A consumer toy brand wants a programmable two-wheeled robot kit for children from eight, made for it under contract. The child builds the robot, then teaches it a route with keys on the robot itself, without a phone or a computer. It should drive forward and back, turn both ways, notice things ahead, hear a clap, make sounds and light its eyes. Head and arms are posed by hand and stay put. It should also carry small things and collect paper clips with a magnet.

It needs a friendly character, with an opaque body and see-through orange accents. It is used indoors, dry, on table tops and smooth floors. An adult changes the cells. It sells at a middle price in toy shops, so cost matters, but a joint that goes limp or a part that breaks in the first week costs the brand more.

The maker is a contract toy factory with moulding, metalwork, printing, electronics and assembly lines, and the usual suppliers of motors, springs, fasteners, castings, textiles and packaging.

| Target | Limit |
|---|---|
| Yearly volume | 150,000 |
| Size ready to play, over everything | 200 wide, 170 long, 210 mm high |
| Mass with cells | 520 g at most |
| Supply | 6 V from AAA alkaline cells |
| Speed, level floor, fresh cells | 0.2 m/s or more |
| Load | 15 g in each outstretched hand; no tipping, no drooping |
| Magnet | lifts steel paper clips from the floor |
| Fall from a table, 0.75 m | no loose magnet or cells, no sharp edge |
| Building | one small screwdriver |
| Toy safety | EN 71-1, EN IEC 62115 |

---

**What keeps it upright**

Turning both ways on command asks for two wheels with a motor each. A single motor with a trick steering wheel is cheaper, but it turns only one way, and then only in reverse. Two wheels need a third support. In front it would stand where I want a magnet to fold down to the floor, so it goes behind: a roller 58.5 mm behind the axle. The wheels are 70 mm across and their tyres' middles 117 mm apart.

The price is that nothing holds the robot up ahead of the axle. I estimate the centre of mass at 15 mm behind the axle and 64 mm high, so the tail lifts at a little over 2 m/s². With the flap down and 15 g in each outstretched hand the lead shrinks to about 7 mm, and the limit to a little over 1 m/s².

That settles where the motors lie. Each gearmotor weighs about 29 g, with its centre some 25 mm from its shaft. Pointing forward instead of back, the pair would move the centre of mass 58 × 50 / 460, about 6 mm forward, and leave the laden robot almost balanced on its axle. So they lie back, dropped 14 degrees, under the cells.

**Drive**

A bought gearmotor of 120:1 turns at 80 rpm on 6 V, which gives π × 0.07 × 80 / 60 = 0.29 m/s. In a turn on the spot the roller skids sideways. It carries 15/58.5, about a quarter of the weight, or 1.1 N. At a friction of 0.3 each wheel needs about 0.006 N m for that. The motor is rated at 0.04 N m and gives 0.076 at the driver's limit of 0.5 A.

There is too much torque rather than too little: 2 × 0.076 / 0.035 is 4.3 N at the floor, where 0.43 × 2.3, about 1 N, is enough to lift the tail. So the controller ramps every start, stop and reversal, with 0.6 s from rest to full speed, which is 0.5 m/s².

The motor's shaft ends 39.8 mm from the middle and the wheel begins at 49, so an extension is needed anyway. I make it a moulded acetal axle that slides on the shaft's flats and runs in a plain bearing of the body, about 7 mm long. The bearing takes the wheel's load close to the tyre. Two flats drive the wheel and barbs keep it on.

**Cells, keys and a body that shuts round them**

6 V means four AAA cells. Stacked two by two they need a box about 24 mm high. Side by side they need 13.8, and that fits between the motors and a keyboard on the back. The box is 57 mm wide over its walls, slides in from behind on rails, and rises 12 degrees toward the front. A thumb latch holds it. It has no lead to tear off, because two springs in the body press on its end contacts.

Toy rules want the cells behind a tool, so the lid has two hooks and a captive M2.5 screw in a brass insert. A resettable fuse that holds 0.9 A sits between the middle two cells, inside the box, where it guards every path outside. The driver limits each motor, and the controller ends a stall after 1 s.

Four moves and "go" make five keys, in a cross at 8.5 mm pitch on 6 mm switches. They sit on a 52 mm square board that leans 25 degrees, facing the child who stands behind the robot. Keys on the head would send every lead through a turning neck. Now only the eye leads cross it, in an open loop behind the nape, and the neck stops at 45 degrees each way.

The body splits into left and right shells. A top and bottom split would need separate fixings for board, roller and latch. Split this way, the shells trap board, roller, latch, neck saddle and front panel between them, and three screws close everything. Two long pegs guide the right shell before any tab meets its seat.

**Joints that hold a pose**

Neck, shoulders, elbows and antennas are split pins that snap into a bore. A ridge on each prong clicks round flutes in that bore. Screws with friction washers would hold too, but they add parts and work loose.

At the shoulder, 15 g at 97 mm plus the forearm's own weight come to about 0.025 N m. At the elbow the sum is about 0.017. I expect the detents to hold roughly 0.1 to 0.2 N m, the slim elbow least. Whether they still do after weeks of posing is to be tested by repeated turning. The wrist is simpler: the screw that closes the forearm clamps the hand's stem.

**Moulding and materials**

At 150,000 a year every plastic piece is injection moulded, with 0.7 degrees of draft on most walls. Apart from axles and tyres, opaque pieces are ABS, the body's with 1.7 mm walls. The see-through ones are polycarbonate, which is clear and takes a fall. The tyres are TPE, stretched over the rim between staggered lugs. Barbs would normally call for slides; at the neck and shoulders the mould reaches them through windows at the pin's foot.

The 25 mm ferrite magnet is small enough to swallow, so glue won't do. It is moulded into the belly flap under five lips and magnetised afterwards. Two infrared sensors look out through panes in the same flap, each turned 15 degrees outward.

**Building and service**

The factory solders leads, sets the insert, fits the box's contacts and bonds the speaker's gasket. The child puts axles and motors into the shells, lays in panel, saddle, board, latch and roller, and closes the body. Wheels, flap, head and arms then snap on, and keyed plugs go into sockets on the back. The keys stop a reversed plug, not a swapped one: all four are alike, and the battery's plug in a motor's socket could bypass the switch. It needs a connector of its own. There are four motor screws, three in the body, one in each forearm and one in the lid, all with cross recesses. For new cells, press the latch, draw the box and undo one screw.

**Check against the brief**

- Volume: not shown. Every moulding suits a steel mould, but cavities and cycle times for 150,000 sets a year are still to be worked out.
- Size: width and height are met, with 178 mm and less than 206 mm in any pose. Length is met with the flap shut, at 147 mm with arms bent and about 158 with arms straight ahead. With the flap folded down it is met only as drawn: the flap then reaches 90 mm ahead of the axle and the latch 79 behind it, which makes 169 against 170. For that the flap ends in a straight edge just above magnet and panes, and the latch's thumb pad reaches only 11 mm behind the box. With corners 4 mm higher on the flap and a pad 2 mm longer it would be about 175. The tolerances of flap, hinge and latch can eat the last millimetre, and have to be added up before release.
- Mass: about 430 g by estimate, and under 520 even if it gains 30; to be weighed.
- Supply: met, four AAA cells in series.
- Speed: met, 0.29 m/s at 6 V, with almost a third in hand for losses.
- Load: standing still and along the ramp, tipping is met on paper. A reversal in one step can throw the robot over, so the ramp belongs in the firmware from the first sample. The slide switch cuts the power without a ramp, so switching off on the move is to be tested. Holding the arms up is to be tested. The claw is rigid, so a pen lies across it and can't be gripped upright.
- Magnet: missed for now. Folded down, its face hangs about 11 mm above the floor, far for a thin ferrite disc. Clips hung on by hand should stay. The flap's stop must let it swing lower and bring the face nearer the floor; how near is to be found with loose clips, and the flap mustn't hang lower than the drum.
- Fall: to be tested.
- Building: to be tested. The screws come in three sizes, and the body's sit about 47 mm deep in 4.9 mm wells. So all are ordered with a No. 1 cross recess, for one driver whose blade is at most 4.5 mm thick and at least 60 mm long. Whether a child of eight can drive them down there and push every snap home is open.
- Toy safety: to be tested by a laboratory.
- Senses, sound and light: sensors, microphone, loudspeaker and eye lamps are in the model. How far it sees through the orange panes, and whether it hears a clap over its motors, is to be tested.
- Cost: not costed; parts, moulds and assembly have to be priced before release.

Two more weak spots. The body's drum clears the floor by only 2.4 mm, so this is a robot for smooth floors. And a shoulder prong bends 0.75 mm over about 12.6 mm when the arm goes on, a strain of 3 × 0.75 × 2.1 / 12.6², about 3%. The neck's prongs are 1 mm shorter and strain a little more. The cones' short pins reach about 3% too. That is high for ABS even once, so lower barbs or thinner prongs must bring it down, and all three come first in the tests.

The model that follows still stops the flap at 97 degrees, gives the battery the same plug as the motors and has the prongs as strained above. All three hold up its release, since the brief asks for a magnet that lifts clips, a safe toy and parts that last.

design.py (build123d, millimetres) builds the pieces and their assembly, and ends with product, the parts list, where each made piece names the folder of its shop programs. Its other words: bodies: what moves as one, the first standing still; joins: how the copies of a body hold; joints: a tree, each at 0 in the pose drawn; stops: copies that meet at the end of a range; rolls: how it runs on the floor; cables: drawn only; order: each copy with the way it comes from, and how far; show: about six seconds of the product at work; along: threaded on before the wire is fixed; limbs: a latch, tab or flap that bends as part of its piece; yearly: how many are made in a year; spec: the ratings, loads, sizes and flows of such a product; drives: what moves each axis; tools: tool points with their payload. Part 1 of 3:

FILE: design.py
"""Programmable two-wheeled robot kit. x: the robot's right, y: forward, z: up; the wheel axis stands over the origin."""

import math
from functools import cache

from build123d import *


# ---- mouldings
WALL = 1.7
RIB = 1.4
DRAFT = 0.7  # degrees, on every wall along a pull
SLOPE = math.tan(math.radians(DRAFT))
PLAY = 0.2  # running clearance between mouldings
TIGHT = 0.08  # on the diameter of the ears' split pins, against rattle
PRESSED = 0.04  # on the diameter of the head's pegs
SLIP = 0.125  # all round what is only located
BARB = 0.75  # of the shoulders' and the neck's pins: it still catches while a ridge rides between two flutes
RIDGE, FLUTE = 0.35, 0.25  # a ridge on each prong of a split pin presses into the flutes of its bore, and holds 0.1 to 0.2 N m
RIDGE_L, ELBOW_RIDGE_L = 2, 1  # of its crest, under the barb
FLUTES, NECK_FLUTES = 20, 26
STUMP = 1.5  # the slot of the shoulders' and the neck's pins ends so far above the wall, which would give

# ---- axes
WHEEL_R = 35
AXLE_Z = WHEEL_R
ROLLER_R, ROLLER_Y = 12, -58.5
SPINE_Y = -18  # neck and shoulders
SHOULDER_Z = 107.3
UPPER_ARM, UPPER_ARM_ANGLE = 25, 32  # shoulder to elbow; forward of plumb
ELBOW_Y = SPINE_Y + UPPER_ARM * math.sin(math.radians(UPPER_ARM_ANGLE))
ELBOW_Z = SHOULDER_Z - UPPER_ARM * math.cos(math.radians(UPPER_ARM_ANGLE))
FOREARM, FOREARM_ANGLE, FOREARM_X = 46, 13, 64  # elbow to wrist; above level; the seam of its halves
NECK_Z, HEAD_Z = 129.6, 156.6  # the collar's foot; the head's seam
EAR_Y = 5  # ahead of the neck
ANTENNA_ANGLE = 32  # back from upright
FLAP_Y, FLAP_Z = 27, 19.3
NECK_TURN = 45  # each way
ELBOW_RANGE = (-75, 21)  # from straight to a right angle, a little past the last detent each way

# ---- body
HULL = [  # guide rows of the trunk: z, front y, half width at chest, waist and back, rear y
    (5.5, 4, 29, 29, 21, -61),
    (6, 12, 38.5, 39.5, 32, -71),
    (18, 24, 39.5, 39.5, 34, -74.5),
    (29, 29, 39.5, 39.5, 35, -74),
    (36, 31, 40.5, 39.5, 34.5, -69),
    (46, 32, 41, 38.5, 34.5, -65.5),
    (56, 31, 40.5, 37.5, 34.5, -64),
    (60, 30, 39.5, 35.5, 31, -61.5),
    (72, 26, 37, 34, 30.5, -56),
    (85, 20, 34.5, 33, 30.5, -50),
    (97, 11.5, 32.5, 32.5, 30, -44.5),
    (105, 4.5, 32, 32, 28.5, -39),
    (110, -4, 27, 27, 24, -31),
]
FLOOR_Z = 7.4  # underside of the tail
DRUM_R, DRUM_X = 32.6, 48.6
BARREL_R, BARREL_Y, BARREL_X, BARREL_TAPER = 20.4, -16.8, 35.2, 0.055  # across the shoulders
BOARD_Y, BOARD_Z, BOARD_LEAN = -57.3, 83.8, 25.4  # middle of the frame's face
FRAME_X, FRAME_TOP, FRAME_FOOT, FRAME_DEPTH = 30, 29, -28.5, 16
WINDOW = 48.4
NOTCH = (-6.3, 10, 9.5)  # in the frame's sides: from, to, depth
FLANK_PAD = [(11.5, 74.5, 4), (6, 84, 6), (-44, 83, 2), (-54, 63, 2), (-33, 63, 20)]
FLANK_DENT = [(6.5, 76, 0.8), (3, 79.5, 2), (-41, 79.5, 6), (-39, 66, 6)]
FLANK_PROUD = 2
HAUNCH, HAUNCH_PROUD = [(-14, 66, 0.5), (-44, 59.5, 20), (-57, 56.5, 2), (-55, 36, 1), (-42, 51, 25)], 1.2
TAIL_SCOOP = [(-30, 51, 1.5), (-42, 46, 8), (-53, 32, 1.5), (-39, 37, 12)]
PANEL_EDGE = [(9, -30), (9, 45), (20.5, 54), (24, 57.5), (16.5, 77, 60), (7.5, 95), (-14, 108), (-14, 160), (70, 160), (70, -30)]  # seen from the side
PANEL_X, PANEL_TOP_X, PANEL_STEP_Z = 44.2, 30.7, 95
SEAM = 0.15  # round the panel
NECK_CUT = [(17.5, 135), (17.5, 120.5, 5), (10, 114, 7)]
BADGE = [(15.5, 108, 2), (30.5, 99.5, 5), (23, 90.5, 16), (0, 86.5, 50)]
BADGE_DISC, BADGE_Y, BADGE_Z, BADGE_LEAN = 15, 12, 98.5, 36
CHEST_PAD, CHEST_PROUD = [(29, 58.5, 4), (21, 54.5, 9), (18, 43, 2), (29, 39.5, 2)], 2.4
BOLT_POCKET = [(29.5, 36.5, 5), (18.5, 30, 4), (19, 17, 3), (42, 11.5, 2), (40.5, 23, 12)]
BOLT_X, BOLT_Z, BOLT_R, BOLT_SUNK, BOLT_PROUD = 30, 22.7, 7.4, 1.8, 0.8
SADDLE_R, SADDLE_X, SADDLE_Z = 18.4, 17.3, 104.3
SADDLE_TABS = [(-34, -28.5), (-7.6, -3.1)]  # from and to, behind and ahead of the neck
NECK_R = 16
NECK_PIN = (10, 13, 2.8)  # diameter, grip and slot
NECK_STOP_R, NECK_STOP_D = 11, 4.2
BODY_PEGS = [(-4, 90), (-62, 27.5)]  # the second between roller and latch
BODY_SCREWS = [(-12, 13.5), (15, 17.5)]  # behind the right wheel
TOP_SCREW, TOP_SCREW_X = (-35, 90), 19  # from the right, into a blind boss that ends so far left of the seam
LEAD_FORK, BATTERY_FORK = (24, -22, 77), (22, -30, 70)  # grip a motor's leads and, on the left, the battery's
PEG_D, PEG_L, BODY_PEG_L = 3.2, 3.4, 7.5  # the body's pegs pilot the shell before any tab meets its seat
SCREW_D, SCREW_PILOT, SCREW_WELL = 2.2, 1.75, 4.9  # thread-forming screws

# ---- belly flap
FLAP_FACE = [(12.6, 16.4, 1), (12.6, 53.5, 14), (28.2, 71, 5), (24.5, 82, 4)]  # its right half, from the front; folded down, a higher top would make the robot too long
FLAP_SIDE = [(19, -10), (34, 31, 35), (31, 58, 90), (8.5, 110), (-20, 110), (-20, -10)]
FLAP_WINDOW = [(16, 77, 1), (21, 79.5, 1), (23.6, 71.8, 1), (19.2, 66.5, 1)]
FLAP_SLOTS, FLAP_SLOT = (23.5, 29.3, 35.1), (15, 3)
FLAP_GRILLE, GRILLE_SUNK = (9.4, 20.5, 38.6), 0.4  # the field round the slots: half width, from, to
RECESS_SIDE = [(13.3, -10), (28.5, 31.7, 30), (25.7, 56.6, 85), (9, 110), (-20, 110), (-20, -10)]  # the floor behind it
FLAP_WALL, FLAP_GAP = 1.6, 0.4
NAIL_NOTCH = (6, 79.5, 86.2)  # over the flap's top edge: half width, from, to
NAIL_FLOOR_Y = 14.7  # 3 behind the flap's rim, so that a nail hooks under it
FLAP_PIN_D, KNUCKLE_R, KNUCKLE_W = 3, 2.8, 3
CLIP_MOUTH = 2.6  # only the lower jaw gives
NIB_ALONG, NIB_Y, NIB_R, NIB_OUT = 12.5, 26.6, 1.3, 0.75  # on the flap's slanting edge: a nib of the panel reaches 0.35 over its rim
FLAP_SPRING = (7.5, 2.5, 1.2, 2.3)  # that rim, cut free as a leaf: from the nib to its root and to its tip, thickness, and how far it is sunk
MAGNET_D, MAGNET_T, MAGNET_Y, MAGNET_Z, MAGNET_LEAN = 25, 3, 30, 65.7, 11
MAGNET_LIPS, MAGNET_LAP, LIP_T = [(90, 20), (30, 17), (150, 17), (225, 28), (315, 28)], 1, 1.2  # middle and half angle of each; they are moulded over the magnet's rim
MAGNET_NEST, MAGNET_PROP_D = 0.4, 8  # between the lips and from behind, the mould holds the magnet
SENSOR, LENS_PITCH, LENS_D = (5.6, 11.4, 5), 5.8, 3  # infrared: the emitter lies under the receiver
SENSOR_AT, SENSOR_SPLAY = (19.3, 16.6, 73.5), 15  # each looks outward through a pane of the flap's wings

# ---- wheels and drive
WHEEL_X = 50  # the rim's inner edge
RIM_R, LUG_R, LUG_ANGLE, LUG_T = 32.7, 34.2, 38, 1.2
TYRE_W, TYRE_STRETCH = 14.6, 0.7  # the bore is 2% under the rim
WHEEL_FACE = [(32.5, 16.3), (31.6, 18.4, 3), (26.5, 21.2, 8), (20.2, 21.8, 0.8), (19, 20.6), (13.6, 20.9)]  # radius, height
HUB_R, HUB_H, HUB_BORE, HUB_FLOOR = 13, 26.6, 16.4, 18.5
WHEEL_HOLE_D, WHEEL_HOLE_R = 6.8, 21
WHEEL_PAD = (26.8, 31, 20, 21)  # two between each pair of spokes: from, to, angle off the middle, angle
WHEEL_LINE, WHEEL_LINE_Z = 0.6, 20.3  # grooves round the hub: width and floor
AXLE_D, AXLE_FLAT, AXLE_X, JOURNAL_D, AXLE_SLOT_X = 9, 6, 32, 10.4, 56
AXLE_BARB, AXLE_NOSE = 0.6, 6.3
AXLE_BARB_ROOM = 0.6  # past the hub's floor: the axle gives way toward the gearmotor while the wheel is pushed on
SHAFT_PLAY = 0.18  # all round the motor's shaft, at the mouth of the axle's drafted socket
BEARING_X = (41.5, 48.8)
ROLLER_W, ROLLER_STUB, ROLLER_CORE, ROLLER_RIBS = 21, 4.8, 2.2, 6
ROLLER_LIP_Z = 10.6  # the tail's blunt edge behind the roller
MOTOR_X, MOTOR_DROP = 12, 14  # inner side of each gearbox; the motors lie back under the cells, to weigh the tail down
GEARBOX = (37.6, 22.5, 18.8)  # TT hobby gearmotor: length, width, thickness
MOTOR_SHAFT, MOTOR_FLAT, MOTOR_OUT = 5.4, 3.7, 9  # its shaft
MOTOR_HOLES, MOTOR_HOLE_PITCH = 20.5, 17.5  # its mounting holes
MOTOR_SCREW_D, MOTOR_SCREW_PILOT = 2.9, 2.35
SPEAKER_D, SPEAKER_AT = 20, (3.5, 52.8)  # behind the left wheel

# ---- battery box: the origin is the middle of the lid's upper rear edge
BOX_Y, BOX_Z, BOX_RISE = -72.3, 51.2, 12
BOX_X, BOX_L, BOX_H, BOX_WALL = 28.7, 55, 13.8, 1.5
ARCH, ARCH_DEPTH, ARCH_WALL = [(16, -BOX_H - 1), (10, -BOX_H + 4.4, 8)], 1.9, 1.3  # the finger's recess, closed behind
NOSE_X, NOSE_Y = 9.5, 67.8  # the closed room for the fuse and the lid's screw
KEY_OUT, KEY_FROM = 2, 26  # a rib along each side of the rim: upside down, it meets the side rails
RAIL_T, RAIL_X, RAIL_END = 1.2, BOX_X - 5, BOX_L - 3  # the body's rails over, under and beside the box
BOX_SLOT = (33.5, 15.2, 6)  # in the body: half length, height, corner
CELL_D, CELL_L, CELL_PITCH = 10.3, 44.3, 12.6  # IEC LR03 (AAA)
CELL_Z = BOX_WALL - BOX_H + CELL_D / 2 + 0.1
CONTACT_W, CONTACT_H, CONTACT_T, CONTACT_TAG = 10, 10.2, 0.4, 3.6
CONTACT_Z = BOX_WALL - BOX_H + CONTACT_H / 2
CONTACT_REAR, CONTACT_FRONT = ARCH_DEPTH + ARCH_WALL + PLAY, BOX_L - BOX_WALL - PLAY  # the contacts' backs
CONTACT_GAP, CONTACT_RIB, CONTACT_BUTTON = 1.05, 2.3, 1.9  # from there: slot, rib and button; the shortest pip of IEC LR03 (0.8) reaches it, a flat end doesn't
TERMINAL_WINDOW = 6.6  # through it a spring of the body presses on the back of each end contact
BAY_CONTACT_Y, BAY_SPRING = BOX_L + 2.35, 4.2  # 7 mm free; drawn as pressed, a little into the terminal
FUSE_D, FUSE_T, FUSE_Z = 7, 2.6, -8.5
LID_SCREW_Y, LID_SCREW_Z, LID_BOSS_Z = 62, -2.1, -3.3
LID_SCREW_D, LID_SCREW_L, LID_SCREW_THREAD, LID_SCREW_WAIST, LID_SCREW_HEAD = 2.5, 8, 3.1, 1.8, 5  # captive M2.5
INSERT_D, INSERT_L, INSERT_Z = 3.5, 4, LID_SCREW_Z - LID_SCREW_L + LID_SCREW_THREAD  # M2.5 heat-set insert
WASHER = (1.7, 4.5, 0.5)  # it grips the screw's waist over the thread, and stops under the lid: bore, outside, thickness
LID_LEG, LID_HOOK_Z, LID_SLIDE = (7.2, 9.5), -5.3, 1  # the clip's legs hook under two lugs as the lid slides forward
LATCH_X, LATCH_T, LATCH_Z = 11.5, 2, -15.8
LATCH_ROOT, LATCH_CATCH, LATCH_TRAVEL = (34, 50), 1.3, 4.4  # the pad's travel lowers the hook 2.3
LATCH_PAD_Z, LATCH_REACH = -19.8, -11
CATCH_Y, BOX_OVERRUN = 7, 0.3  # the body's springs press the box back against the hook; it can go so much further in

# ---- board: the origin is the middle of its hidden face
BOARD, BOARD_T, BOARD_SUNK = 52, 1.6, 2.2
BUTTON_PITCH, BUTTON_V = 8.5, -3.8
BUTTONS = [(0, BUTTON_V), *((u * BUTTON_PITCH, BUTTON_V + v * BUTTON_PITCH) for u, v in ((0, 1), (1, 0), (0, -1), (-1, 0)))]
BUTTON, PIN_HOLE = (6, 3.6, 3, 1.4), 1  # 6 x 6 tactile switch: body, its height, cap, its height
SWITCH_AT, SWITCH, SWITCH_PITCH = (0, 16), (16, 7, 6.5), 4.7
SOCKETS = [(-18, 7, 180), (18, 7, 0), (-18, -15.6, 270), (18, 16.3, 90)]  # left motor, right motor, battery, eyes; the way of the key slot
SOCKET, SOCKET_PITCH = (7.6, 8.4, 7), 2.5
SENSOR_SOCKET, SPEAKER_SOCKET, INNER_PITCH = (12, -17), (-8, -17), 2  # on the hidden face
MICROPHONE_AT, MICROPHONE, MICROPHONE_PITCH = (20, -3), (6, 2.7), 2.2  # beside the frame's notch
WIRE_D, FINE_WIRE_D = 1.1, 0.8  # 26 and 30 AWG
LEAD_PITCH = 2.54  # of lamps and sensors

# ---- head: the origin lies on the neck's axis, in the seam
HEAD_X, HEAD_Y = 42, 6  # half width, and where it is widest
HEAD_REACH = dict(front=(27, 2.55), rear=(38.5, 2.85), up=(23.3, 2.5), down=(25.8, 3))  # from there, and how full the outline is toward the ears
HEAD_CORNERS = {("front", "up"): 2.85, ("rear", "up"): 2.35, ("rear", "down"): 3.4, ("front", "down"): 2.95}  # how full a section is
NAPE, NAPE_INSET = [(-60, -2), (-4, -2, 14), (2, -40), (-60, -40)], 3.4
CROWN, CROWN_PROUD, CROWN_RIM, CROWN_DENT = [(15, 22.5, 30), (32, 7, 16), (25, -13, 30), (10, -23.5, 26)], 2.2, 6, 1.2
GOGGLE = [(0, 14.2, 110), (34.5, 9.6, 15), (32.5, -16.3, 15), (12, -17, 10), (0, -2.5, 7)]
EYE_X, EYE_Z, EYE_RING = 19.8, -2.6, (5, 9.2)
LED_Y, LED_D, LED_FLANGE = 21.6, 5, 5.8  # 5 mm lamps
LED_TUBE_Y, LED_FIN = 15, 1.2
VISOR_SUNK, VISOR_T, VISOR_LAP = WALL + 0.15, 1.4, 1.4
EAR_R, EAR_X, EAR_PIN_D, EAR_PIN_X, EAR_SLOT, EAR_BARB = 10, 47, 8.4, 57, 4.2, 0.6
EAR_RIDGE, EAR_FLUTE, ANTENNA_HOLLOW_X = 0.3, 0.2, 49
HEAD_PEGS = [(-30, 7), (30, 7), (0, -21)]
LEAD_HOLE = (16, -20, 8, 6)  # under the nape
EYE_FORK = (LEAD_HOLE[0], -9, -2)  # grips the lamps' leads
ANTENNA_R, ANTENNA_X, BLADE_W = 12, 42.4, 5.2
BLADE = [(6, 7), (2, 38.5, 1.2), (-2.5, 41, 1.5), (-6.8, 37, 2), (-4.8, 21, 25), (-7.5, 5)]

# ---- arms, drawn for the right side
STUB_R, STUB_X = 10.2, 42.5
SHOULDER_PIN = (10, 14, 2.4)  # diameter, grip and slot
GUARD = [(24.4, 36.2), (24, 42, 12), (21.8, 46.6), (21, 46.6), (17.3, 51, 12), (12, 52)]  # radius, x
GUARD_SPAN = [(40, 3), (40, 40), (-40, 40), (-40, -14), (-11, -7), (0, 0), (12, 1.5)]
GUARD_CORNER = 5  # of its rim, behind
ARM_HUB_R, ARM_HUB_X, ARM_BOSS_R, ARM_BOSS_X, ARM_BOSS_BORE = 12.2, 54.8, 10.1, 63.2, 14.6
ARM_W, ARM_INNER_X = 14, (38.5, 50.5)  # the link; its open side at shoulder and elbow
ARM_RIB = (6, 0.8)  # along its cranked face: width, height
ELBOW_R, ELBOW_X = 8.4, 72
ELBOW_PIN, ELBOW_BARB, ELBOW_FLOOR_X = (6, 11, 2.2), 0.7, 68.6  # diameter, grip and slot
ELBOW_STOP, ELBOW_STOP_H, ELBOW_STOP_ANGLE = (4.6, 6.4), 2.2, 42  # two lugs on the link meet two in the forearm's boss: radii, height, angle
FOREARM_SIDE = [(9.5, 9.3), (22, 11.9, 40), (39, 14.1, 12), (FOREARM, 13.2)]  # along, radius
SPINE_W, SPINE_PROUD = 4.5, 0.7
LUG = [(12.5, -4), (41.2, -7.5), (42.5, -31, 10.5), (21, -31, 10.5)]
LUG_X, CONE_AT = 72.5, (31.6, -20.3)
CONE_R, CONE_X, CONE_L, CONE_NECK_R = 13.8, 77.6, 11.5, 8.5
CONE_PIN = (5, 5.6, 2)  # diameter, grip and slot
WRIST_R, WRIST_STEM, WRIST_T = 11.6, 8, 2.6
WRIST_GAP = 0.3  # between the halves at the wrist, so that their screw clamps the hand's stem
FOREARM_SCREW, FOREARM_PEG = (27, 0), (16, 0)
FINGER = [(2, 1), (7.4, 1), (9, 12, 6), (9.4, 21.6, 2), (4.2, 26.4, 1), (1.4, 24.8, 1), (5, 19.6, 2), (4.6, 11.5, 3), (2, 8, 2)]
THUMB = [(-3, 1), (-3, 8, 2), (-7.2, 11.5, 3), (-8, 19.6, 2), (-6, 24, 1), (-8.8, 25.6, 1), (-12.2, 21.6, 2), (-12, 11, 6), (-9.2, 1)]
FINGER_POCKET = [(3.6, 3.4), (6.3, 3.4), (7.5, 12, 2), (7.9, 20.6, 0.4), (6.5, 20.4, 0.4), (6.1, 10.8, 1), (3.6, 7.4, 0.5)]
THUMB_POCKET = [(-4.5, 3.4), (-4.5, 7.3, 0.5), (-8.5, 10.8, 1), (-9.4, 19.6, 0.4), (-10.7, 19.8, 0.4), (-10.5, 11.2, 2), (-8.3, 3.4)]
FINGER_H, THUMB_H, PALM_H = 19.5, 11.5, 13

# ---- planes: SIDE is drawn in y and z, FRONT in x and z
SIDE = Plane.YZ
FRONT = Plane((0, 0, 0), x_dir=(-1, 0, 0), z_dir=(0, 1, 0))
BACK = Plane((0, BOARD_Y, BOARD_Z)).rotated((90 - BOARD_LEAN, 0, 0))
BAY = Plane((0, BOX_Y, BOX_Z)).rotated((BOX_RISE, 0, 0))
MAGNET_FACE = Plane((0, MAGNET_Y, MAGNET_Z)).rotated((MAGNET_LEAN - 90, 0, 0))
CUT, KEEP = Mode.SUBTRACT, Mode.INTERSECT
UP = (Align.CENTER, Align.CENTER, Align.MIN)
DOWN = (Align.CENTER, Align.CENTER, Align.MAX)


# ======== drafted features

def outline(corners, grow=0.0):
    """A closed wire through corners (u, v) or (u, v, radius), grown outward."""
    points = [Vector(c[0], c[1]) for c in corners]
    turn = math.copysign(1, sum(p.cross(q).Z for p, q in zip(points, points[1:] + points[:1])))
    ways = [(q - p).normalized() for p, q in zip(points, points[1:] + points[:1])]
    tips, cuts, bends = [], [], []
    for k, corner in enumerate(corners):
        a, b = ways[k - 1], ways[k]
        bend = math.atan2(a.cross(b).Z, a.dot(b))
        tips.append(points[k] + Vector(a.Y + b.Y, -a.X - b.X) * (turn * grow / (1 + a.dot(b))))
        radius = max(corner[2] + grow * math.copysign(1, bend * turn), 0.2) if len(corner) > 2 else 0
        cuts.append(radius * math.tan(abs(bend) / 2))
        bends.append(abs(bend))
    count = len(corners)
    room = [min(1, 0.96 * (tips[(k + 1) % count] - tips[k]).length / (cuts[k] + cuts[(k + 1) % count] + 1e-9)) for k in range(count)]
    cuts = [cut * min(room[k - 1], room[k]) for k, cut in enumerate(cuts)]
    edges = []
    for k in range(count):
        start, end = tips[k] - ways[k - 1] * cuts[k], tips[k] + ways[k] * cuts[k]
        if cuts[k]:
            edges.append(Edge.make_three_point_arc(start, tips[k] + (ways[k] - ways[k - 1]).normalized() * (cuts[k] * math.tan(bends[k] / 4)), end))
        edges.append(Edge.make_line(end, tips[(k + 1) % count] - ways[k] * cuts[(k + 1) % count]))
    return Wire(edges)


def both(half):
    """The corners of a symmetric outline, from those of its right half."""
    return [*half, *((-c[0], *c[1:]) for c in reversed(half) if c[0])]


def other(corners):
    """The same outline on the other side."""
    return [(-c[0], *c[1:]) for c in corners]


def oblong(u0, u1, v0, v1, *radius):
    return [(u0, v0, *radius), (u1, v0, *radius), (u1, v1, *radius), (u0, v1, *radius)]


def polar(radius, angle, about=(0, 0)):
    return about[0] + radius * math.cos(math.radians(angle)), about[1] + radius * math.sin(math.radians(angle))


def seen_from_side(plane, corners):
    """Corners given along a leaning plane's y and z, as y and z of the product."""
    return [((p := plane.from_local_coords((0, c[0], c[1]))).Y, p.Z, *c[2:]) for c in corners]


def stack(corners, levels, plane=Plane.XY):
    """A solid through one outline at levels (height, grow)."""
    return Solid.make_loft([plane.offset(h) * outline(corners, grow) for h, grow in levels], ruled=True)


def prism(corners, start, end, plane=Plane.XY, grow=0.0):
    return Solid.extrude(plane.offset(start) * Face(outline(corners, grow)), plane.z_dir * (end - start))


def pad(corners, start, end, plane=Plane.XY, grow=0.0, draft=DRAFT, edge=0.0):
    """An outline drawn from start to end, narrowing by the draft (widening, if that is negative), with a round edge at the end."""
    solid = stack(corners, [(start, grow), (end, grow - abs(end - start) * math.tan(math.radians(draft)))], plane)
    if edge:
        solid = solid.fillet(edge, solid.faces().sort_by(Axis(plane.origin, plane.z_dir * (end - start)))[-1].edges())
    return solid


def turned(profile, plane=Plane.XY, at=(0, 0), start=0, angle=360):
    """A profile of (radius, height) turned about the plane's normal."""
    return plane.location * Pos(*at) * Rot(0, 0, start) * Solid.revolve(Plane.XZ * Face(outline(profile)), angle, Axis.Z)


def round_pad(radius, start, end, at, edge, plane=Plane.XY):
    """A drafted round boss with a round edge at its end, where it has that radius."""
    return turned([(0, start), (radius + abs(end - start) * SLOPE, start), (radius, end, edge), (0, end)], plane, at, start=20)


def rod(diameter, start, end, plane=Plane.XY, at=(0, 0), draft=DRAFT):
    """A round pin or hole of that diameter at start, narrowing toward end (widening, if the draft is negative)."""
    tip = diameter / 2 - abs(end - start) * math.tan(math.radians(draft))
    return turned([(0, start), (diameter / 2, start), (tip, end), (0, end)], plane, at, start=100)


def slab(x0, x1, y0, y1, z0, z1):
    return Solid.make_box(x1 - x0, y1 - y0, z1 - z0, Plane((x0, y0, z0)))


def barbs(diameter, high, grip, nose, land=0.8):
    """A split pin's head: the bore's circle, set off to each side by the barb's height."""
    r = diameter / 2
    return [turned([(0, grip), (r, grip), (r, grip + land), (0.72 * r, grip + nose), (0, grip + nose)], at=(side * high, 0), start=90) for side in (1, -1)]


def snap_pin(diameter, grip, slot, plane, barb=BARB, collar=0.0, stump=0.0):
    """Two prongs that stand on the plane, spring into a bore and catch behind it. They spread along the plane's x. A collar at the root is as wide as the barbs, and runs out in a cone."""
    r, tip, nose = diameter / 2 - SLIP, diameter / 2 + barb, 0.45 * diameter
    root = [(tip + (collar + 1) * SLOPE, -0.5), (tip + 0.01, collar), (r + 0.4, collar), (r, collar + 0.9)] if collar else [(r - grip * SLOPE, -0.5), (r, grip - 2)]
    with BuildPart() as pin:
        add(turned([(0, -0.5), *root, (r, grip), (0, grip)], start=90))
        for head in barbs(diameter, barb, grip, nose):
            add(head)
        add(pad(oblong(-diameter, diameter, -0.38 * diameter, 0.38 * diameter), -1, grip + nose + 1), mode=KEEP)
        add(pad(oblong(-slot / 2, slot / 2, -diameter, diameter), stump, grip + nose + 1, draft=-DRAFT), mode=CUT)
    return plane.location * pin.part


def snap_windows(diameter, grip, plane, depth=WALL + 1, grow=0.0):
    """The openings at a snap pin's foot, through which the mould reaches the underside of each barb."""
    r = diameter / 2 - SLIP - grow
    with BuildPart() as windows:
        add(turned([(r - (grip + depth) * SLOPE, -depth), (r + 1.35 + 2 * grow, -depth), (r + 1.25 + 2 * grow, grip), (r - 1.5 * SLOPE, grip)], start=90))
        add(slab(-diameter, diameter, -0.38 * diameter - 0.1 - grow, 0.38 * diameter + 0.1 + grow, -depth - 1, grip + 1), mode=KEEP)
    return plane.location * windows.part


def ridges(diameter, grip, plane, high=RIDGE, length=RIDGE_L):
    """A ridge of 90 degrees on each prong of a split pin, just under its barb."""
    crest = diameter / 2 + high
    section = [(crest, 0), (crest - 1.2, 1.2), (crest - 1.2, -1.2)]
    return [stack(corners, [(grip - length - 1.8, -0.39), (grip - length, 0), (grip + 0.3, 0)], plane) for corners in (section, other(section))]


def flutes(diameter, start, end, plane, at=(0, 0), phase=0, deep=FLUTE, count=FLUTES):
    """The grooves round a bore in which the ridges seat. They widen from start to end; one lies at that phase."""
    root = diameter / 2 + deep
    between = root / sum(polar(1, 180 / count)) - 0.02  # where flanks at 45 degrees meet
    return pad([polar(between if k % 2 else root, phase + 180 * k / count, at) for k in range(2 * count)], start, end, plane, draft=-DRAFT)


def lead_fork(plane, length):
    """A rib from the plane into a wall. Its slot grips leads by their insulation; they run along the plane's y."""
    return pad(oblong(-2.6, 2.6, -0.6, 0.6), 0, length, plane, draft=-0.55) - pad(oblong(-0.5, 0.5, -3, 3), 6, -1, plane, draft=-0.55)


def peg(root, plane, at, fit=-2 * SLIP - 0.05, length=PEG_L):
    """A post from a half shell's wall (at height root) across the seam, with a lead-in."""
    r, way = (PEG_D + fit) / 2, math.copysign(1, root)
    tip = r - (length - PEG_L) * SLOPE
    return turned([(0, root), (r + abs(root) * SLOPE, root), (r, 0), (tip, -way * (length - 0.6)), (tip - 0.5, -way * length), (0, -way * length)], plane, at)


def peg_tube(root, plane, at):
    """The tube in the other half that takes a peg."""
    r, way = PEG_D / 2, math.copysign(1, root)
    return turned([(r + 0.3, 0), (r + 1.3, 0), (r + 1.3 + abs(root) * SLOPE, root), (r - (abs(root) - PEG_L) * SLOPE, root), (r, way * (PEG_L - 0.4)), (r, way * 0.3)], plane, at)


def tab_seat(corners, start, end, wall, play, flare):
    """A socket across the body for a tab of that section, with a flared mouth at start."""
    throat = start + 1.5 * flare
    pocket = stack(corners, [(start - 0.3, play + flare + 0.2), (throat, play), (end + 1, play - (end + 1 - throat) * 0.8 * SLOPE)], SIDE)
    return pad([(*corner, 0.05) for corner in corners], start, end, SIDE, wall, -0.55) - pocket


# ======== sculpted bodies

def ring(points):
    return Wire([Edge.make_spline(points, periodic=True, parameters=list(range(len(points) + 1)))])


def hull_point(u, v):
    """The trunk's skin, a cubic B-spline round the rows of HULL and a quadratic one up them."""
    def row(k):
        z, front, chest, waist, back, rear = HULL[min(max(k, 0), len(HULL) - 1)]
        half = [(0.45 * chest, front), (chest - 2, front - 1), (chest, front - 13), (waist, (front + rear) / 2), (back + 1, rear + 17), (back - 2, rear + 2), (0.4 * back, rear)]
        return [Vector(x, y, z) for x, y in both(half)]

    i, s, j, t = math.floor(u), u % 1, math.floor(v), v % 1
    across = ((1 - s) ** 3 / 6, (3 * s**3 - 6 * s**2 + 4) / 6, (-3 * s**3 + 3 * s**2 + 3 * s + 1) / 6, s**3 / 6)
    upward = ((1 - t) ** 2 / 2, 0.5 + t - t * t, t * t / 2)
    rows = [row(j + b) for b in range(3)]
    return sum((rows[b][(i + a - 1) % 14] * (p * q) for a, p in enumerate(across) for b, q in enumerate(upward)), Vector())


@cache
def hull_net():
    """Points of the skin, each with its outward normal."""
    def spot(u, v):
        p = hull_point(u, v)
        return p, (hull_point(u, v + 0.01) - p).cross(hull_point(u + 0.01, v) - p).normalized()

    return [[spot(9 + i / 2, j / 2 - 0.75) for i in range(28)] for j in range(2 * len(HULL) - 2)]


@cache
def hull(inset=0.0):
    """The trunk, or its skin moved inward."""
    rows = [[p - n * inset for p, n in row] for row in hull_net()]
    for k in (0, -1):
        rows[k] = [Vector(p.X, p.Y, sum(q.Z for q in rows[k]) / len(rows[k])) for p in rows[k]]
    return Solid.make_loft([ring(row) for row in rows])


@cache
def egg(inset=0.0, start=217.5):
    """The head's skin, or that moved inward: a loft through superellipses from ear to ear."""
    rings = []
    for k in range(-8, 9):
        out = math.sin(math.radians(k * 10.2))
        reach = {side: (size - inset) * (1 - abs(out) ** n) ** (1 / n) for side, (size, n) in HEAD_REACH.items()}
        points = []
        for i in range(24):
            c, s = polar(1, 15 * i + start)
            corner = ("front" if c > 0 else "rear", "up" if s > 0 else "down")
            full = (abs(c) ** HEAD_CORNERS[corner] + abs(s) ** HEAD_CORNERS[corner]) ** (-1 / HEAD_CORNERS[corner])
            points.append(((HEAD_X - inset) * out, HEAD_Y + full * c * reach[corner[0]], full * s * reach[corner[1]]))
        rings.append(ring(points))
    return Solid.make_loft(rings)

# ======== body

def drum(radius, end, at, inset, start, taper=SLOPE):
    """A drum across the body, drafted from the middle; start is None for both sides."""
    side = [(radius - inset - end * taper, end - inset, max(2.4 - inset, 0.6)), (0, end - inset)]
    if start is None:
        return turned([*((c[0], -c[1], *c[2:]) for c in reversed(side)), (radius - inset, 0), *side], SIDE, at, start=200)
    return turned([(0, start), (radius - inset - start * taper, start), *side], SIDE, at, start=200)


@cache
def trunk(inset=0.0, start=None):
    """Trunk, wheel drum and shoulder barrel as one body."""
    with BuildPart() as body:
        add(hull(inset))
        add(prism([(-60, FLOOR_Z - 60 * SLOPE), (60, FLOOR_Z + 60 * SLOPE), (60, -5), (-60, -5)], -60, 90, Plane.XZ, inset), mode=CUT)
        add(drum(DRUM_R, DRUM_X, (0, AXLE_Z), inset, start))
        add(drum(BARREL_R, BARREL_X, (BARREL_Y, SHOULDER_Z), inset, start, BARREL_TAPER))
    return body.part


@cache
def shell_form(inset=0.0):
    """The right shell's outside, or the room within it."""
    frame = seen_from_side(BACK, oblong(FRAME_FOOT, FRAME_TOP, -FRAME_DEPTH, 0, 3))
    with BuildPart() as form:
        add(trunk(inset, -6.5))
        add(pad(frame, -6, FRAME_X - inset, SIDE, -inset, edge=2.4 - inset))
        add(turned([(0, BARREL_X - 4), (STUB_R - inset + 0.1, BARREL_X - 4), (STUB_R - inset, STUB_X - inset - 0.5), (STUB_R - inset - 0.5, STUB_X - inset), (0, STUB_X - inset)], SIDE, (SPINE_Y, SHOULDER_Z)))
    return form.part


PANEL_FACE = both([(PANEL_X, -40), (PANEL_X, PANEL_STEP_Z), (PANEL_TOP_X, PANEL_STEP_Z), (PANEL_TOP_X, 170)])


def panel_zone(grow=0.0, whole=False):
    """The room that the front panel takes out of the shells."""
    levels = [(-DRUM_X, grow - DRUM_X * SLOPE), (0, grow)] if whole else [(-8, grow + 8 * SLOPE)]
    with BuildPart() as zone:
        add(stack(PANEL_EDGE, [*levels, (DRUM_X, grow - DRUM_X * SLOPE)], SIDE))
        add(prism(PANEL_FACE, -30, 80, FRONT, grow), mode=KEEP)
    return zone.part


@cache
def box_rails():
    """They guide the battery box along its whole way, and are flared at the slot."""
    def rail(corners, start):
        return pad(seen_from_side(BAY, corners), start, DRUM_X, SIDE, draft=-0.55)

    def flared(face, way, start, straight):
        back = face + way * RAIL_T
        return [(start, face + way * 2), (straight, face), (RAIL_END, face), (RAIL_END, back), (straight + 0.2, back), (start + 0.3, back + way * 2)]

    level = BOX_WALL + 1 - BOX_H
    mouth = BAY.location * prism([(20, 5), (BOX_X + 8, 5), (BOX_X + 0.05, 24), (20, 24)], -20, 0)
    return [rail(flared(PLAY, 1, 12, 18), RAIL_X), rail(flared(-BOX_H - PLAY, -1, 8, 13), RAIL_X), rail(oblong(6, RAIL_END, level - RAIL_T / 2, level + RAIL_T / 2), BOX_X + 0.1) - mouth]


def shell_openings(grow=0.0):
    """All that is open toward the seam: for panel, saddle, board, leads, battery box, latch and roller."""
    half, height, corner = BOX_SLOT
    rear = Plane(BAY.origin, x_dir=(1, 0, 0), z_dir=-BAY.y_dir)
    top, foot = (height - BOX_H) / 2, -(height + BOX_H) / 2
    roller_x = ROLLER_W / 2 + 0.4 + grow
    return [
        panel_zone(grow),
        pad(oblong(BARREL_Y - BARREL_R - 0.6, 10, SADDLE_Z - 0.4, 140), -9, SADDLE_X + PLAY + grow, SIDE, grow),
        prism([(-9, -WINDOW / 2 - 0.35), (WINDOW / 2, -WINDOW / 2, 1), (WINDOW / 2, WINDOW / 2, 1), (-9, WINDOW / 2 + 0.35)], -3, 3, BACK, grow),
        pad(seen_from_side(BACK, oblong(NOTCH[0], NOTCH[1], -NOTCH[2], 3, 1)), -9, FRAME_X + 4, SIDE, grow + 0.3),
        prism([(-9, foot - 0.4), (half, foot, corner), (half, top, corner), (-9, top + 0.4)], -22, 8, rear, grow) - box_rails(),
        pad(seen_from_side(BAY, oblong(-12, 8, LATCH_PAD_Z - LATCH_T - LATCH_TRAVEL, foot + 2, 1)), -9, LATCH_X + 0.3 + grow, SIDE, grow),
        rod(2 * (ROLLER_R + 1 + grow), -9, roller_x, SIDE, (ROLLER_Y, ROLLER_R)),
        pad(oblong(ROLLER_Y - ROLLER_R - 5, ROLLER_Y, 0, ROLLER_LIP_Z), -9, roller_x, SIDE, grow),
    ]


SHOULDER_SEAT = Plane((STUB_X, SPINE_Y, SHOULDER_Z), x_dir=(0, 1, 0), z_dir=(1, 0, 0))
MOTOR_BOSSES = [polar(MOTOR_HOLE_PITCH / 2, MOTOR_DROP + turn, polar(MOTOR_HOLES, 180 + MOTOR_DROP, (0, AXLE_Z))) for turn in (90, -90)]
MOTOR_FACE = MOTOR_X + GEARBOX[2]
CELLS_X = [(k - 1.5) * CELL_PITCH for k in range(4)]


def sensor_plane(side):
    """The front of a sensor's holder; y is up."""
    ahead, aside = polar(1, side * SENSOR_SPLAY)
    return Plane((side * SENSOR_AT[0], *SENSOR_AT[1:]), x_dir=(-ahead, aside, 0), z_dir=(aside, ahead, 0))


def saddle_seat(tab, end):
    return tab_seat(oblong(*tab, SADDLE_Z, SADDLE_Z + WALL), SADDLE_X + PLAY + 0.1, end, RIB + 0.15, 0.1, 0.7)


def shell_ribs():
    """Ribs and bosses, drawn from their free ends out into the wall."""
    def rib(corners, start):
        return pad(corners, start, DRUM_X, SIDE, draft=-0.55)

    def on_back(*sizes):
        return seen_from_side(BACK, oblong(*sizes))

    behind = -BOARD_SUNK - BOARD_T - 0.35
    with BuildPart() as contact_seat:  # a tapered channel that grips a spring contact by its edges; its lips stop the box
        inner, back = CELLS_X[3] - CONTACT_H / 2 + 0.6, BAY_CONTACT_Y + 0.1
        add(rib(seen_from_side(BAY, oblong(BOX_L + BOX_OVERRUN + 0.1, back + 1.1, CONTACT_Z - 6.3, CONTACT_Z + 6.3)), inner))
        add(rib(seen_from_side(BAY, oblong(back + 0.5, back + 5, CONTACT_Z - 0.55, CONTACT_Z + 0.55)), inner + 4))  # stiffens it
        add(pad(seen_from_side(BAY, oblong(BOX_L - 2, back, CONTACT_Z - 4, CONTACT_Z + 4)), inner - 1, DRUM_X + 1, SIDE, draft=0.55), mode=CUT)
        add(pad(seen_from_side(BAY, oblong(BAY_CONTACT_Y - CONTACT_GAP, back, CONTACT_Z - CONTACT_W / 2 - 0.08, CONTACT_Z + CONTACT_W / 2 + 0.08)), inner - 1, CELLS_X[3] + CONTACT_H / 2 + 0.1, SIDE, draft=0.55), mode=CUT)
    with BuildPart() as roller_seat:
        bore, mouth = ROLLER_STUB / 2 + PLAY, ROLLER_W / 2 + 0.6
        add(rib(oblong(ROLLER_Y - bore - 1.7, ROLLER_Y + bore + 1.7, 2, ROLLER_R + bore + 1.7, bore + 1.2), mouth))
        add(turned([(0, mouth - 0.2), (bore + 1.4, mouth - 0.2), (bore, mouth + 1.2), (bore - 0.36, DRUM_X + 1), (0, DRUM_X + 1)], SIDE, (ROLLER_Y, ROLLER_R)), mode=CUT)
    with BuildPart() as sensor_stay:  # its notch takes the outer rear edge of a sensor, between the leads
        w, _, deep = SENSOR
        edge, flank = (sensor_plane(1).from_local_coords((-w / 2 - SLIP, 0, z)) for z in (-deep - SLIP, 3 - deep))
        add(rib(oblong(edge.Y - 4.5, edge.Y + 1.8, edge.Z - 0.6, edge.Z + 0.6), edge.X - 4))
        add(prism([(edge.X - 6, edge.Y + 0.1), (edge.X, edge.Y), (flank.X, flank.Y), (edge.X - 6, flank.Y)], edge.Z - 2, edge.Z + 2), mode=CUT)
    return [
        *box_rails(), contact_seat.part, roller_seat.part, sensor_stay.part, saddle_seat(SADDLE_TABS[0], DRUM_X),
        tab_seat(seen_from_side(BAY, oblong(*LATCH_ROOT, LATCH_Z - LATCH_T, LATCH_Z)), LATCH_X + PLAY, DRUM_X, 1.15, 0.08, 0.55),
        lead_fork(Plane(LEAD_FORK, x_dir=(0, 0, 1), z_dir=(1, 0, 0)), 20),
        rib(seen_from_side(BAY, oblong(44.5, 48.6, -21, -18.3)), MOTOR_FACE + 0.3),  # ties the upper motor boss to the latch's seat
        rib(on_back(BOARD / 2 - 1.6, FRAME_TOP, behind - RIB, behind), 12),
        rib(on_back(FRAME_FOOT, 1.6 - BOARD / 2, behind - RIB, behind), 0.5),
        *(rib(on_back(v, v + RIB, behind - 3, -1), BOARD / 2 + PLAY) for v in (-18, 16)),
        rib(on_back(BOARD / 2 + 0.35, FRAME_TOP, behind - 0.5, -1), 12),
        turned([(DRUM_R - 5.7, DRUM_X - 5), (DRUM_R - 4.3, DRUM_X - 5), (DRUM_R - 4.25, DRUM_X), (DRUM_R - 5.75, DRUM_X)], SIDE, (0, AXLE_Z), -25, 50),
        turned([(BARREL_R - 6.7, BARREL_X - 4.5), (BARREL_R - 5.4, BARREL_X - 4.5), (BARREL_R - 5.35, BARREL_X), (BARREL_R - 6.75, BARREL_X)], SIDE, (BARREL_Y, SHOULDER_Z), 15, 30),
        rod(JOURNAL_D + 3.6, BEARING_X[0], DRUM_X, SIDE, (0, AXLE_Z), -DRAFT),
        *(rod(2.1 * MOTOR_SCREW_D, MOTOR_FACE, DRUM_X, SIDE, at, -DRAFT) for at in MOTOR_BOSSES),
    ]


def flank_plane(y, z, x, lean, sweep):
    """A plane along the trunk's side through that point, drawn in y and z."""
    return Plane((x - sweep * y - lean * z, 0, 0), x_dir=(sweep, 1, 0), z_dir=(1, -sweep, -lean))

@cache
def half_shell():
    """What the two shells share, drawn for the right side."""
    flank = flank_plane(0, 0, 35, 0, 0.08)
    with BuildPart() as relief:  # the raised wing on the flank
        add(stack(FLANK_PAD, [(-7, 2.5), (8, -2.5)], flank))
        add(hull(-FLANK_PROUD), mode=KEEP)
    with BuildPart() as dent:
        add(stack(FLANK_DENT, [(-7, -0.6), (9, 1.5)], flank))
        add(hull(-0.3), mode=CUT)
    with BuildPart() as haunch:
        add(stack(HAUNCH, [(27, 2.5), (43, -0.3)], SIDE))
        add(hull(-HAUNCH_PROUD), mode=KEEP)
    with BuildPart() as scoop:
        add(stack(TAIL_SCOOP, [(25, -1), (45, 2)], SIDE))
        add(hull(0.6), mode=CUT)
    with BuildPart() as room:
        add(shell_form(WALL))
        for rib in shell_ribs():
            add(rib, mode=CUT)
    with BuildPart() as shell:
        add(shell_form())
        add(relief.part - dent.part)
        add(haunch.part)
        add(scoop.part, mode=CUT)
        add(room.part, mode=CUT)
        add(slab(-70, 0, -90, 60, -5, 140), mode=CUT)
        for opening in shell_openings():
            add(opening, mode=CUT)
        add(saddle_seat(SADDLE_TABS[1], BARREL_X - WALL / 2))  # reaches in under the panel
        add(rod(JOURNAL_D + 3.6, DRUM_X - 1, BEARING_X[1], SIDE, (0, AXLE_Z)))
        add(turned([(0, BEARING_X[0] - 1), (JOURNAL_D / 2 + 1.4, BEARING_X[0] - 1), (JOURNAL_D / 2 + PLAY, BEARING_X[0] + 0.3), (JOURNAL_D / 2 + 0.1, DRUM_X + 2), (0, DRUM_X + 2)], SIDE, (0, AXLE_Z)), mode=CUT)
        for at in MOTOR_BOSSES:
            add(rod(MOTOR_SCREW_PILOT, MOTOR_FACE, DRUM_X - WALL, SIDE, at, 0.6), mode=CUT)
        add(snap_pin(*SHOULDER_PIN, SHOULDER_SEAT, stump=STUMP))
        add(snap_windows(*SHOULDER_PIN[:2], SHOULDER_SEAT), mode=CUT)
        add(ridges(*SHOULDER_PIN[:2], SHOULDER_SEAT))
    return shell.part


def screw_well(at, floor, grow=0.0):
    """The bore from outside down to a screw's seat, or the wall round it."""
    return rod(SCREW_WELL + 2 * grow, floor, DRUM_X - 0.5 if grow else DRUM_X + 1, SIDE, at, -0.55)


SCREW_SEATS = [*((at, WALL) for at in BODY_SCREWS), (TOP_SCREW, WALL - TOP_SCREW_X)]


def make_right_shell():
    with BuildPart() as shell:
        add(half_shell())
        add([peg_tube(DRUM_X, SIDE, at) & shell_form(WALL / 2) for at in BODY_PEGS])
        add([screw_well(at, 0, RIB) for at in BODY_SCREWS])
        add(screw_well(TOP_SCREW, -TOP_SCREW_X, RIB) & trunk(WALL / 2))
        for at, seat in SCREW_SEATS:
            add([screw_well(at, seat), rod(SCREW_D + 0.3, seat - WALL - 1, seat + 1, SIDE, at, 0)], mode=CUT)
    return shell.part


LEFT_WELL_X = 10


def speaker_holes():
    return [rod(3.6, DRUM_X - 4, DRUM_X + 1, SIDE, at, 0) for at in (SPEAKER_AT, *(polar(5.4, 60 * k, SPEAKER_AT) for k in range(6)))]


def make_left_shell():
    seat = SPEAKER_D / 2 + 0.1
    with BuildPart() as shell:
        add(half_shell())
        add([peg(DRUM_X, SIDE, at, length=BODY_PEG_L) & shell_form(WALL / 2) for at in BODY_PEGS])
        add(lead_fork(Plane(BATTERY_FORK, x_dir=(0, 0, 1), z_dir=(1, 0, 0)), 20) & shell_form(WALL / 2))
        for at in BODY_SCREWS:
            add([screw_well(at, LEFT_WELL_X - WALL, RIB), rod(2.3 * SCREW_D, 0, LEFT_WELL_X, SIDE, at, -DRAFT)])
            add([screw_well(at, LEFT_WELL_X), rod(SCREW_PILOT, -1, LEFT_WELL_X + 1, SIDE, at, 0.6)], mode=CUT)
        add(rod(2.3 * SCREW_D, TOP_SCREW_X, DRUM_X, SIDE, TOP_SCREW, -DRAFT) & trunk(WALL / 2))
        add(rod(SCREW_PILOT, TOP_SCREW_X - 1, TOP_SCREW_X + 9.5, SIDE, TOP_SCREW, 0.6), mode=CUT)
        face = DRUM_X - WALL
        add(turned([(seat - 1.6, face + 0.5), (seat - 1.6, face - 1), (seat, face - 1), (seat, face - 2.6), (seat + 0.3, face - 3), (seat + 1.2, face - 3), (seat + 1.3, face + 0.5)], SIDE, SPEAKER_AT))
        add(speaker_holes(), mode=CUT)
        mirror(about=Plane.YZ, mode=Mode.REPLACE)
    return shell.part


def flap_side(depth=0.0):
    """All that lies behind the flap's outer face, or so much deeper."""
    return prism(FLAP_SIDE, -DRUM_X, DRUM_X, SIDE, -depth)


def recess_floor(depth=0.0):
    """All that lies behind the floor of the flap's recess, or so much deeper."""
    return prism(RECESS_SIDE, -DRUM_X, DRUM_X, SIDE, -depth)


def recess(grow=0.0):
    return pad(both(FLAP_FACE), 8, 40, FRONT, FLAP_GAP + grow, -DRAFT) - recess_floor(grow)


def nail_pocket(grow=0.0):
    """It reaches in behind the flap's top rim."""
    half, low, high = NAIL_NOTCH
    return pad(oblong(-half, half, low, high, 1.5), NAIL_FLOOR_Y - grow, 30, FRONT, grow, -DRAFT)


def on_drum(corners, depth, inset=0.0):
    """A pocket with sloping sides, down to that depth under the drum's skin, or the wall behind it."""
    sides = prism(corners, 14, 36, FRONT, inset) if inset else stack(corners, [(14, -1.2), (36, 0.8)], FRONT)
    return sides - drum(DRUM_R, DRUM_X, (0, AXLE_Z), depth + inset, None)


BADGE_FACE = Plane((0, BADGE_Y, BADGE_Z)).rotated((BADGE_LEAN - 90, 0, 0))


@cache
def panel_form(inset=0.0):
    """The panel's outside with the flap's recess, or the room behind it."""
    face = both(FLAP_FACE)
    with BuildPart() as form:
        add(trunk(inset))
        add(slab(-60, 60, -90, -20, -5, 140), mode=CUT)
        for side in (list, other):
            add(on_drum(side(BOLT_POCKET), BOLT_SUNK, inset), mode=CUT)
        if inset:
            add(pad(oblong(-8.5, 8.5, BADGE_Z - 6.5, BADGE_Z + 5.5, 5), -3, 20, FRONT, 1 - inset) & rod(40, 0.9 - inset, -9, BADGE_FACE, draft=0))  # cores out the badge's disc
        else:
            add(stack(face, [(10, 3.8), (36, 2)], FRONT) & flap_side(-0.2))  # the bead round the recess
        add(recess(inset), mode=CUT)
        add(nail_pocket(inset), mode=CUT)
    return form.part


def at_nib(corners):
    """Corners given from the nib's place, along the flap's slanting edge and outward."""
    start, end = (Vector(corner[:2]) for corner in FLAP_FACE[1:3])
    way = (end - start).normalized()
    return [tuple(start + way * (NIB_ALONG + along) + Vector(way.Y, -way.X) * out)[:2] for along, out in corners]


def flap_windows(grow=0.0):
    """Behind the flap's two pins and its two nibs."""
    x0, x1 = FLAP_FACE[0][0] - KNUCKLE_W - 0.3, FLAP_FACE[0][0] + FLAP_GAP + 0.45
    pins = [prism(oblong(side * x0, side * x1, FLAP_Z - FLAP_PIN_D / 2 - 0.1, FLAP_Z + FLAP_PIN_D / 2 + 0.1), 15, FLAP_Y, FRONT, grow) for side in (-1, 1)]
    return pins + [pad(side(at_nib(oblong(-3.5, 3.5, -1, NIB_OUT + 0.1))), NIB_Y + 0.2, 15, FRONT, grow, -DRAFT) for side in (list, other)]


def sensor_seat(side):
    """A block behind the recess's floor, the pocket in it, and a well for each lens, which screens it from the other."""
    (w, h, deep), (x, _, z), plane = SENSOR, SENSOR_AT, sensor_plane(side)
    outer, inner, rear = (plane.from_local_coords((side * u, 0, v)) for u, v in ((-w / 2 - SLIP, 0), (w / 2 + SLIP, 0), (w / 2 + SLIP, -2 * deep)))
    block = pad(oblong(-side * (x - w / 2 - 2.2), -side * (x + w / 2 + RIB), z - h / 2 - RIB, z + h / 2 + RIB, 1), 30, outer.Y - 2.4, FRONT) & recess_floor(WALL / 2)
    pocket = prism([(outer.X, outer.Y), (inner.X, inner.Y), (rear.X, rear.Y), (outer.X + side * 0.1, rear.Y)], z - h / 2 - SLIP, z + h / 2 + SLIP)
    wells = [pad(oblong(-side * (x - LENS_D / 2 - 0.2), -side * (x + LENS_D / 2 + 1.3), lens - LENS_D / 2 - 0.2, lens + LENS_D / 2 + 0.2, 1.5), outer.Y - 1, 25, FRONT) for lens in (z - LENS_PITCH / 2, z + LENS_PITCH / 2)]
    return block, [pocket, *wells]


def make_front_panel():
    bolt = [(*polar(BOLT_R, 60 * k + 90, (BOLT_X, BOLT_Z)), 0.8) for k in range(6)]
    with BuildPart() as badge:
        add(stack(both(BADGE), [(-4, 0.6), (24, -0.8)], FRONT))
        add(hull(-1.8), mode=KEEP)
    with BuildPart() as panel:
        add(panel_form())
        add(badge.part)
        add(turned([(0, -3), (BADGE_DISC / 2 + 5.1, -3), (BADGE_DISC / 2 + 2.6, 0.2), (BADGE_DISC / 2 + 1.8, 0.7), (BADGE_DISC / 2 + 0.6, 0.7), (BADGE_DISC / 2, 1.5), (0, 1.5)], BADGE_FACE))
        for side in (list, other):
            add(stack(side(CHEST_PAD), [(22, 1.8), (36, -1)], FRONT) & hull(-CHEST_PROUD))
            add(stack(side(bolt), [(18, 0.6), (36, -0.6)], FRONT) & drum(DRUM_R, DRUM_X, (0, AXLE_Z), -BOLT_PROUD, None))
        add(panel_form(WALL), mode=CUT)
        add(panel_zone(-SEAM, True) + recess(WALL + 0.3) + nail_pocket(WALL + 0.3), mode=KEEP)
        add(prism(both(NECK_CUT), -20, 20, FRONT), mode=CUT)
        for side in (-1, 1):  # tongues that the shells shut in
            for radius, at, edge, end, low, high in ((DRUM_R - 0.55, (0, AXLE_Z), PANEL_X, DRUM_X, -12, 12), (BARREL_R - 1.85, (BARREL_Y, SHOULDER_Z), PANEL_TOP_X, BARREL_X, 4, 10)):
                r = radius - WALL - 0.15
                profile = [(r - RIB, edge - 4), (r + 1, edge - 4), (r + 1, edge - SEAM), (r, edge - SEAM), (r, end - WALL - 0.8), (r - 0.4, end - WALL - 0.4), (r - RIB, end - WALL - 0.4)]
                add(turned([(u, side * v) for u, v in profile], SIDE, at, -60, 120) & slab(-60, 60, -20, 60, at[1] + low, at[1] + high))
        for block, rooms in map(sensor_seat, (-1, 1)):
            add(block)
            for room in rooms:
                add(room, mode=CUT)
        add(flap_windows(), mode=CUT)
        for side in (list, other):  # the nibs that keep the flap shut; both flanks are ramps
            add(turned([(0, NIB_Y - 1.2), (NIB_R - 0.8, NIB_Y - 1.2), (NIB_R, NIB_Y), (NIB_R, NIB_Y + 0.4), (NIB_R - 0.6, NIB_Y + 1.7), (0, NIB_Y + 1.7)], FRONT, *side(at_nib([(0, NIB_OUT)])), start=-90))
        for side in (-1, 1):
            add(rod(FLAP_PIN_D, side * (FLAP_FACE[0][0] + 1.6), side * (FLAP_FACE[0][0] - KNUCKLE_W), SIDE, (FLAP_Y, FLAP_Z), 0))
    return panel.part


def saddle_form(inset=0.0):
    y = SPINE_Y - 0.3
    r = SADDLE_R - inset
    side = [(y - r - 0.3, SADDLE_Z - inset), (y + r + 0.3, SADDLE_Z - inset), (y + r, SHOULDER_Z + r, r), (y - r, SHOULDER_Z + r, r)]
    with BuildPart() as form:
        add(prism(side, -SADDLE_X - 1, SADDLE_X + 1, SIDE))
        add(pad(oblong(inset - SADDLE_X, SADDLE_X - inset, -50, 20), SADDLE_Z - 3, NECK_Z), mode=KEEP)
        add(round_pad(NECK_R - inset, SHOULDER_Z + 1, NECK_Z - 0.1 - inset, (0, SPINE_Y), max(1 - inset, 0.3)))
    return form.part


def neck_slot():
    """The arc in which the head's stop pin runs."""
    beyond = math.degrees(math.asin((NECK_STOP_D / 2 + 0.02) / NECK_STOP_R))
    return turned(oblong(NECK_STOP_R - NECK_STOP_D / 2 - 0.3, NECK_STOP_R + NECK_STOP_D / 2 + 0.3, NECK_Z - 4, NECK_Z + 1), Plane.XY, (0, SPINE_Y), -90 - NECK_TURN - beyond, 2 * (NECK_TURN + beyond))


def make_neck_saddle():
    bore, grip, _ = NECK_PIN
    with BuildPart() as saddle:
        add(saddle_form())
        add(saddle_form(WALL), mode=CUT)
        add(rod(bore + 3.2, NECK_Z - 1, NECK_Z - grip + 0.1, at=(0, SPINE_Y)))
        add(turned([(0, NECK_Z - grip - 1), (bore / 2, NECK_Z - grip - 1), (bore / 2, NECK_Z - grip + 2.5), (bore / 2 + 0.15, NECK_Z - 0.7), (bore / 2 + 1.35, NECK_Z + 0.5), (0, NECK_Z + 0.5)], at=(0, SPINE_Y)), mode=CUT)
        add([neck_slot(), flutes(bore, NECK_Z - grip - 0.5, NECK_Z + 0.2, Plane.XY, (0, SPINE_Y), count=NECK_FLUTES)], mode=CUT)
        for side in (-1, 1):  # tabs that the shells take
            add([prism(oblong(side * (SADDLE_X - 1), side * (SADDLE_X + 5), *tab, 0.8), SADDLE_Z, SADDLE_Z + WALL) for tab in SADDLE_TABS])
    return saddle.part


def magnet_cup(inset=0.0):
    r = MAGNET_D / 2 + 2.8 - inset
    return turned([(0, -12), (r + 2.6, -12), (r, LIP_T - inset, 0.6), (0, LIP_T - inset)], MAGNET_FACE)


@cache
def flap_form(inset=0.0):
    r = MAGNET_D / 2
    with BuildPart() as form:
        add(flap_side(inset))
        add(magnet_cup(inset))
        if inset:  # the floor behind the magnet
            add(turned([(0, -MAGNET_T - inset), (r + 0.8 + inset, -MAGNET_T - inset), (r + 2.2 + inset, 2), (0, 2)], MAGNET_FACE), mode=CUT)
        add(pad(both(FLAP_FACE), 10, 36, FRONT, -inset), mode=KEEP)
    return form.part


def magnet_mouth():
    """All that is open in front of the magnet: its face within the lips, and its edge between them."""
    r = MAGNET_D / 2
    with BuildPart() as mouth:
        add(turned([(0, -MAGNET_NEST), (r + 0.9, -MAGNET_NEST), (r + 1.5, 2), (0, 2)], MAGNET_FACE))
        for angle, half in MAGNET_LIPS:
            add(prism([polar(radius, angle + turn, (0, MAGNET_Z)) for radius, turn in ((5, -half), (20, -half), (20, half), (5, half))], 15, 40, FRONT), mode=CUT)
        add(turned([(0, -1), (r - MAGNET_LAP - 0.3, -1), (r - MAGNET_LAP + 0.6, 2), (0, 2)], MAGNET_FACE, start=20))
    return mouth.part


def magnet_prop(grow=0.0):
    return rod(MAGNET_PROP_D + 2 * grow, MAGNET_Y - 2, 15, FRONT, (0, MAGNET_Z), -DRAFT)


def leaf_room(side, grow=0.0):
    """What the flap gives up for a leaf and the slit behind it and beyond its tip."""
    root, tip, thick, _ = FLAP_SPRING
    return pad(side(at_nib(oblong(-root, tip + 1.2, -thick - 1.2, 1))), 21, 36, FRONT, grow, -DRAFT)


def make_belly_flap():
    half = FLAP_FACE[0][0]
    with BuildPart() as flap:
        add(flap_form())
        add(recess_floor(-PLAY), mode=CUT)
        add(flap_form(FLAP_WALL), mode=CUT)
        add(slab(-20, 20, 0, 40, 0, FLAP_Z), mode=CUT)
        for side in (list, other):
            add(prism(side(FLAP_WINDOW), 10, 36, FRONT, 1.4) & flap_side(-0.6) - flap_side(0.5) - prism(side(FLAP_WINDOW), 9, 37, FRONT))
        wide, low, high = FLAP_GRILLE
        add(prism(oblong(-wide, wide, low, high, 3), 20, 40, FRONT) - flap_side(GRILLE_SUNK), mode=CUT)
        for room in (MAGNET_FACE.location * make_magnet(), magnet_mouth(), magnet_prop()):
            add(room, mode=CUT)
        _, tip, thick, sunk = FLAP_SPRING
        for side in (list, other):  # under each nib the rim is a leaf; 3 N at the top edge open the flap
            add(leaf_room(side) - (flap_side(sunk) & pad(side(at_nib(oblong(-20, tip, -thick - 0.25, 5))), 20, 37, FRONT)), mode=CUT)
        add([rod(2 * KNUCKLE_R, 0.3 - half, half - 0.3, SIDE, (FLAP_Y, FLAP_Z), 0), slab(0.5 - half, half - 0.5, FLAP_Y, FLAP_Y + 2.5, FLAP_Z, FLAP_Z + KNUCKLE_R + 0.4)])
        add(slab(KNUCKLE_W + 0.2 - half, half - KNUCKLE_W - 0.2, 15, FLAP_Y + 1, 10, FLAP_Z + 4), mode=CUT)
        add([prism(oblong(-FLAP_SLOT[0] / 2, FLAP_SLOT[0] / 2, z - FLAP_SLOT[1] / 2, z + FLAP_SLOT[1] / 2, 1.4), 20, 40, FRONT) for z in FLAP_SLOTS], mode=CUT)
        add([rod(FLAP_PIN_D + 2 * SLIP, side * (half - KNUCKLE_W - 0.3), side * (half + 1), SIDE, (FLAP_Y, FLAP_Z), 0) for side in (-1, 1)], mode=CUT)
        mouth = both([(CLIP_MOUTH / 2, 0), (CLIP_MOUTH / 2, -1.4), (2.2, -4)])
        add(prism([(FLAP_Y + y, FLAP_Z + z) for z, y in mouth], -half - 1, half + 1, SIDE), mode=CUT)  # the clips' mouths
    return flap.part


def make_magnet():
    with BuildPart() as magnet:
        Cylinder(MAGNET_D / 2, MAGNET_T, align=DOWN)
        chamfer(magnet.edges().filter_by(GeomType.CIRCLE).group_by(Axis.Z)[0], 0.3)
    return magnet.part


# ======== head

COLLAR_Z = NECK_Z - HEAD_Z
NECK_SEAT = Plane((0, 0, COLLAR_Z), x_dir=(1, 0, 0), z_dir=(0, 0, -1))
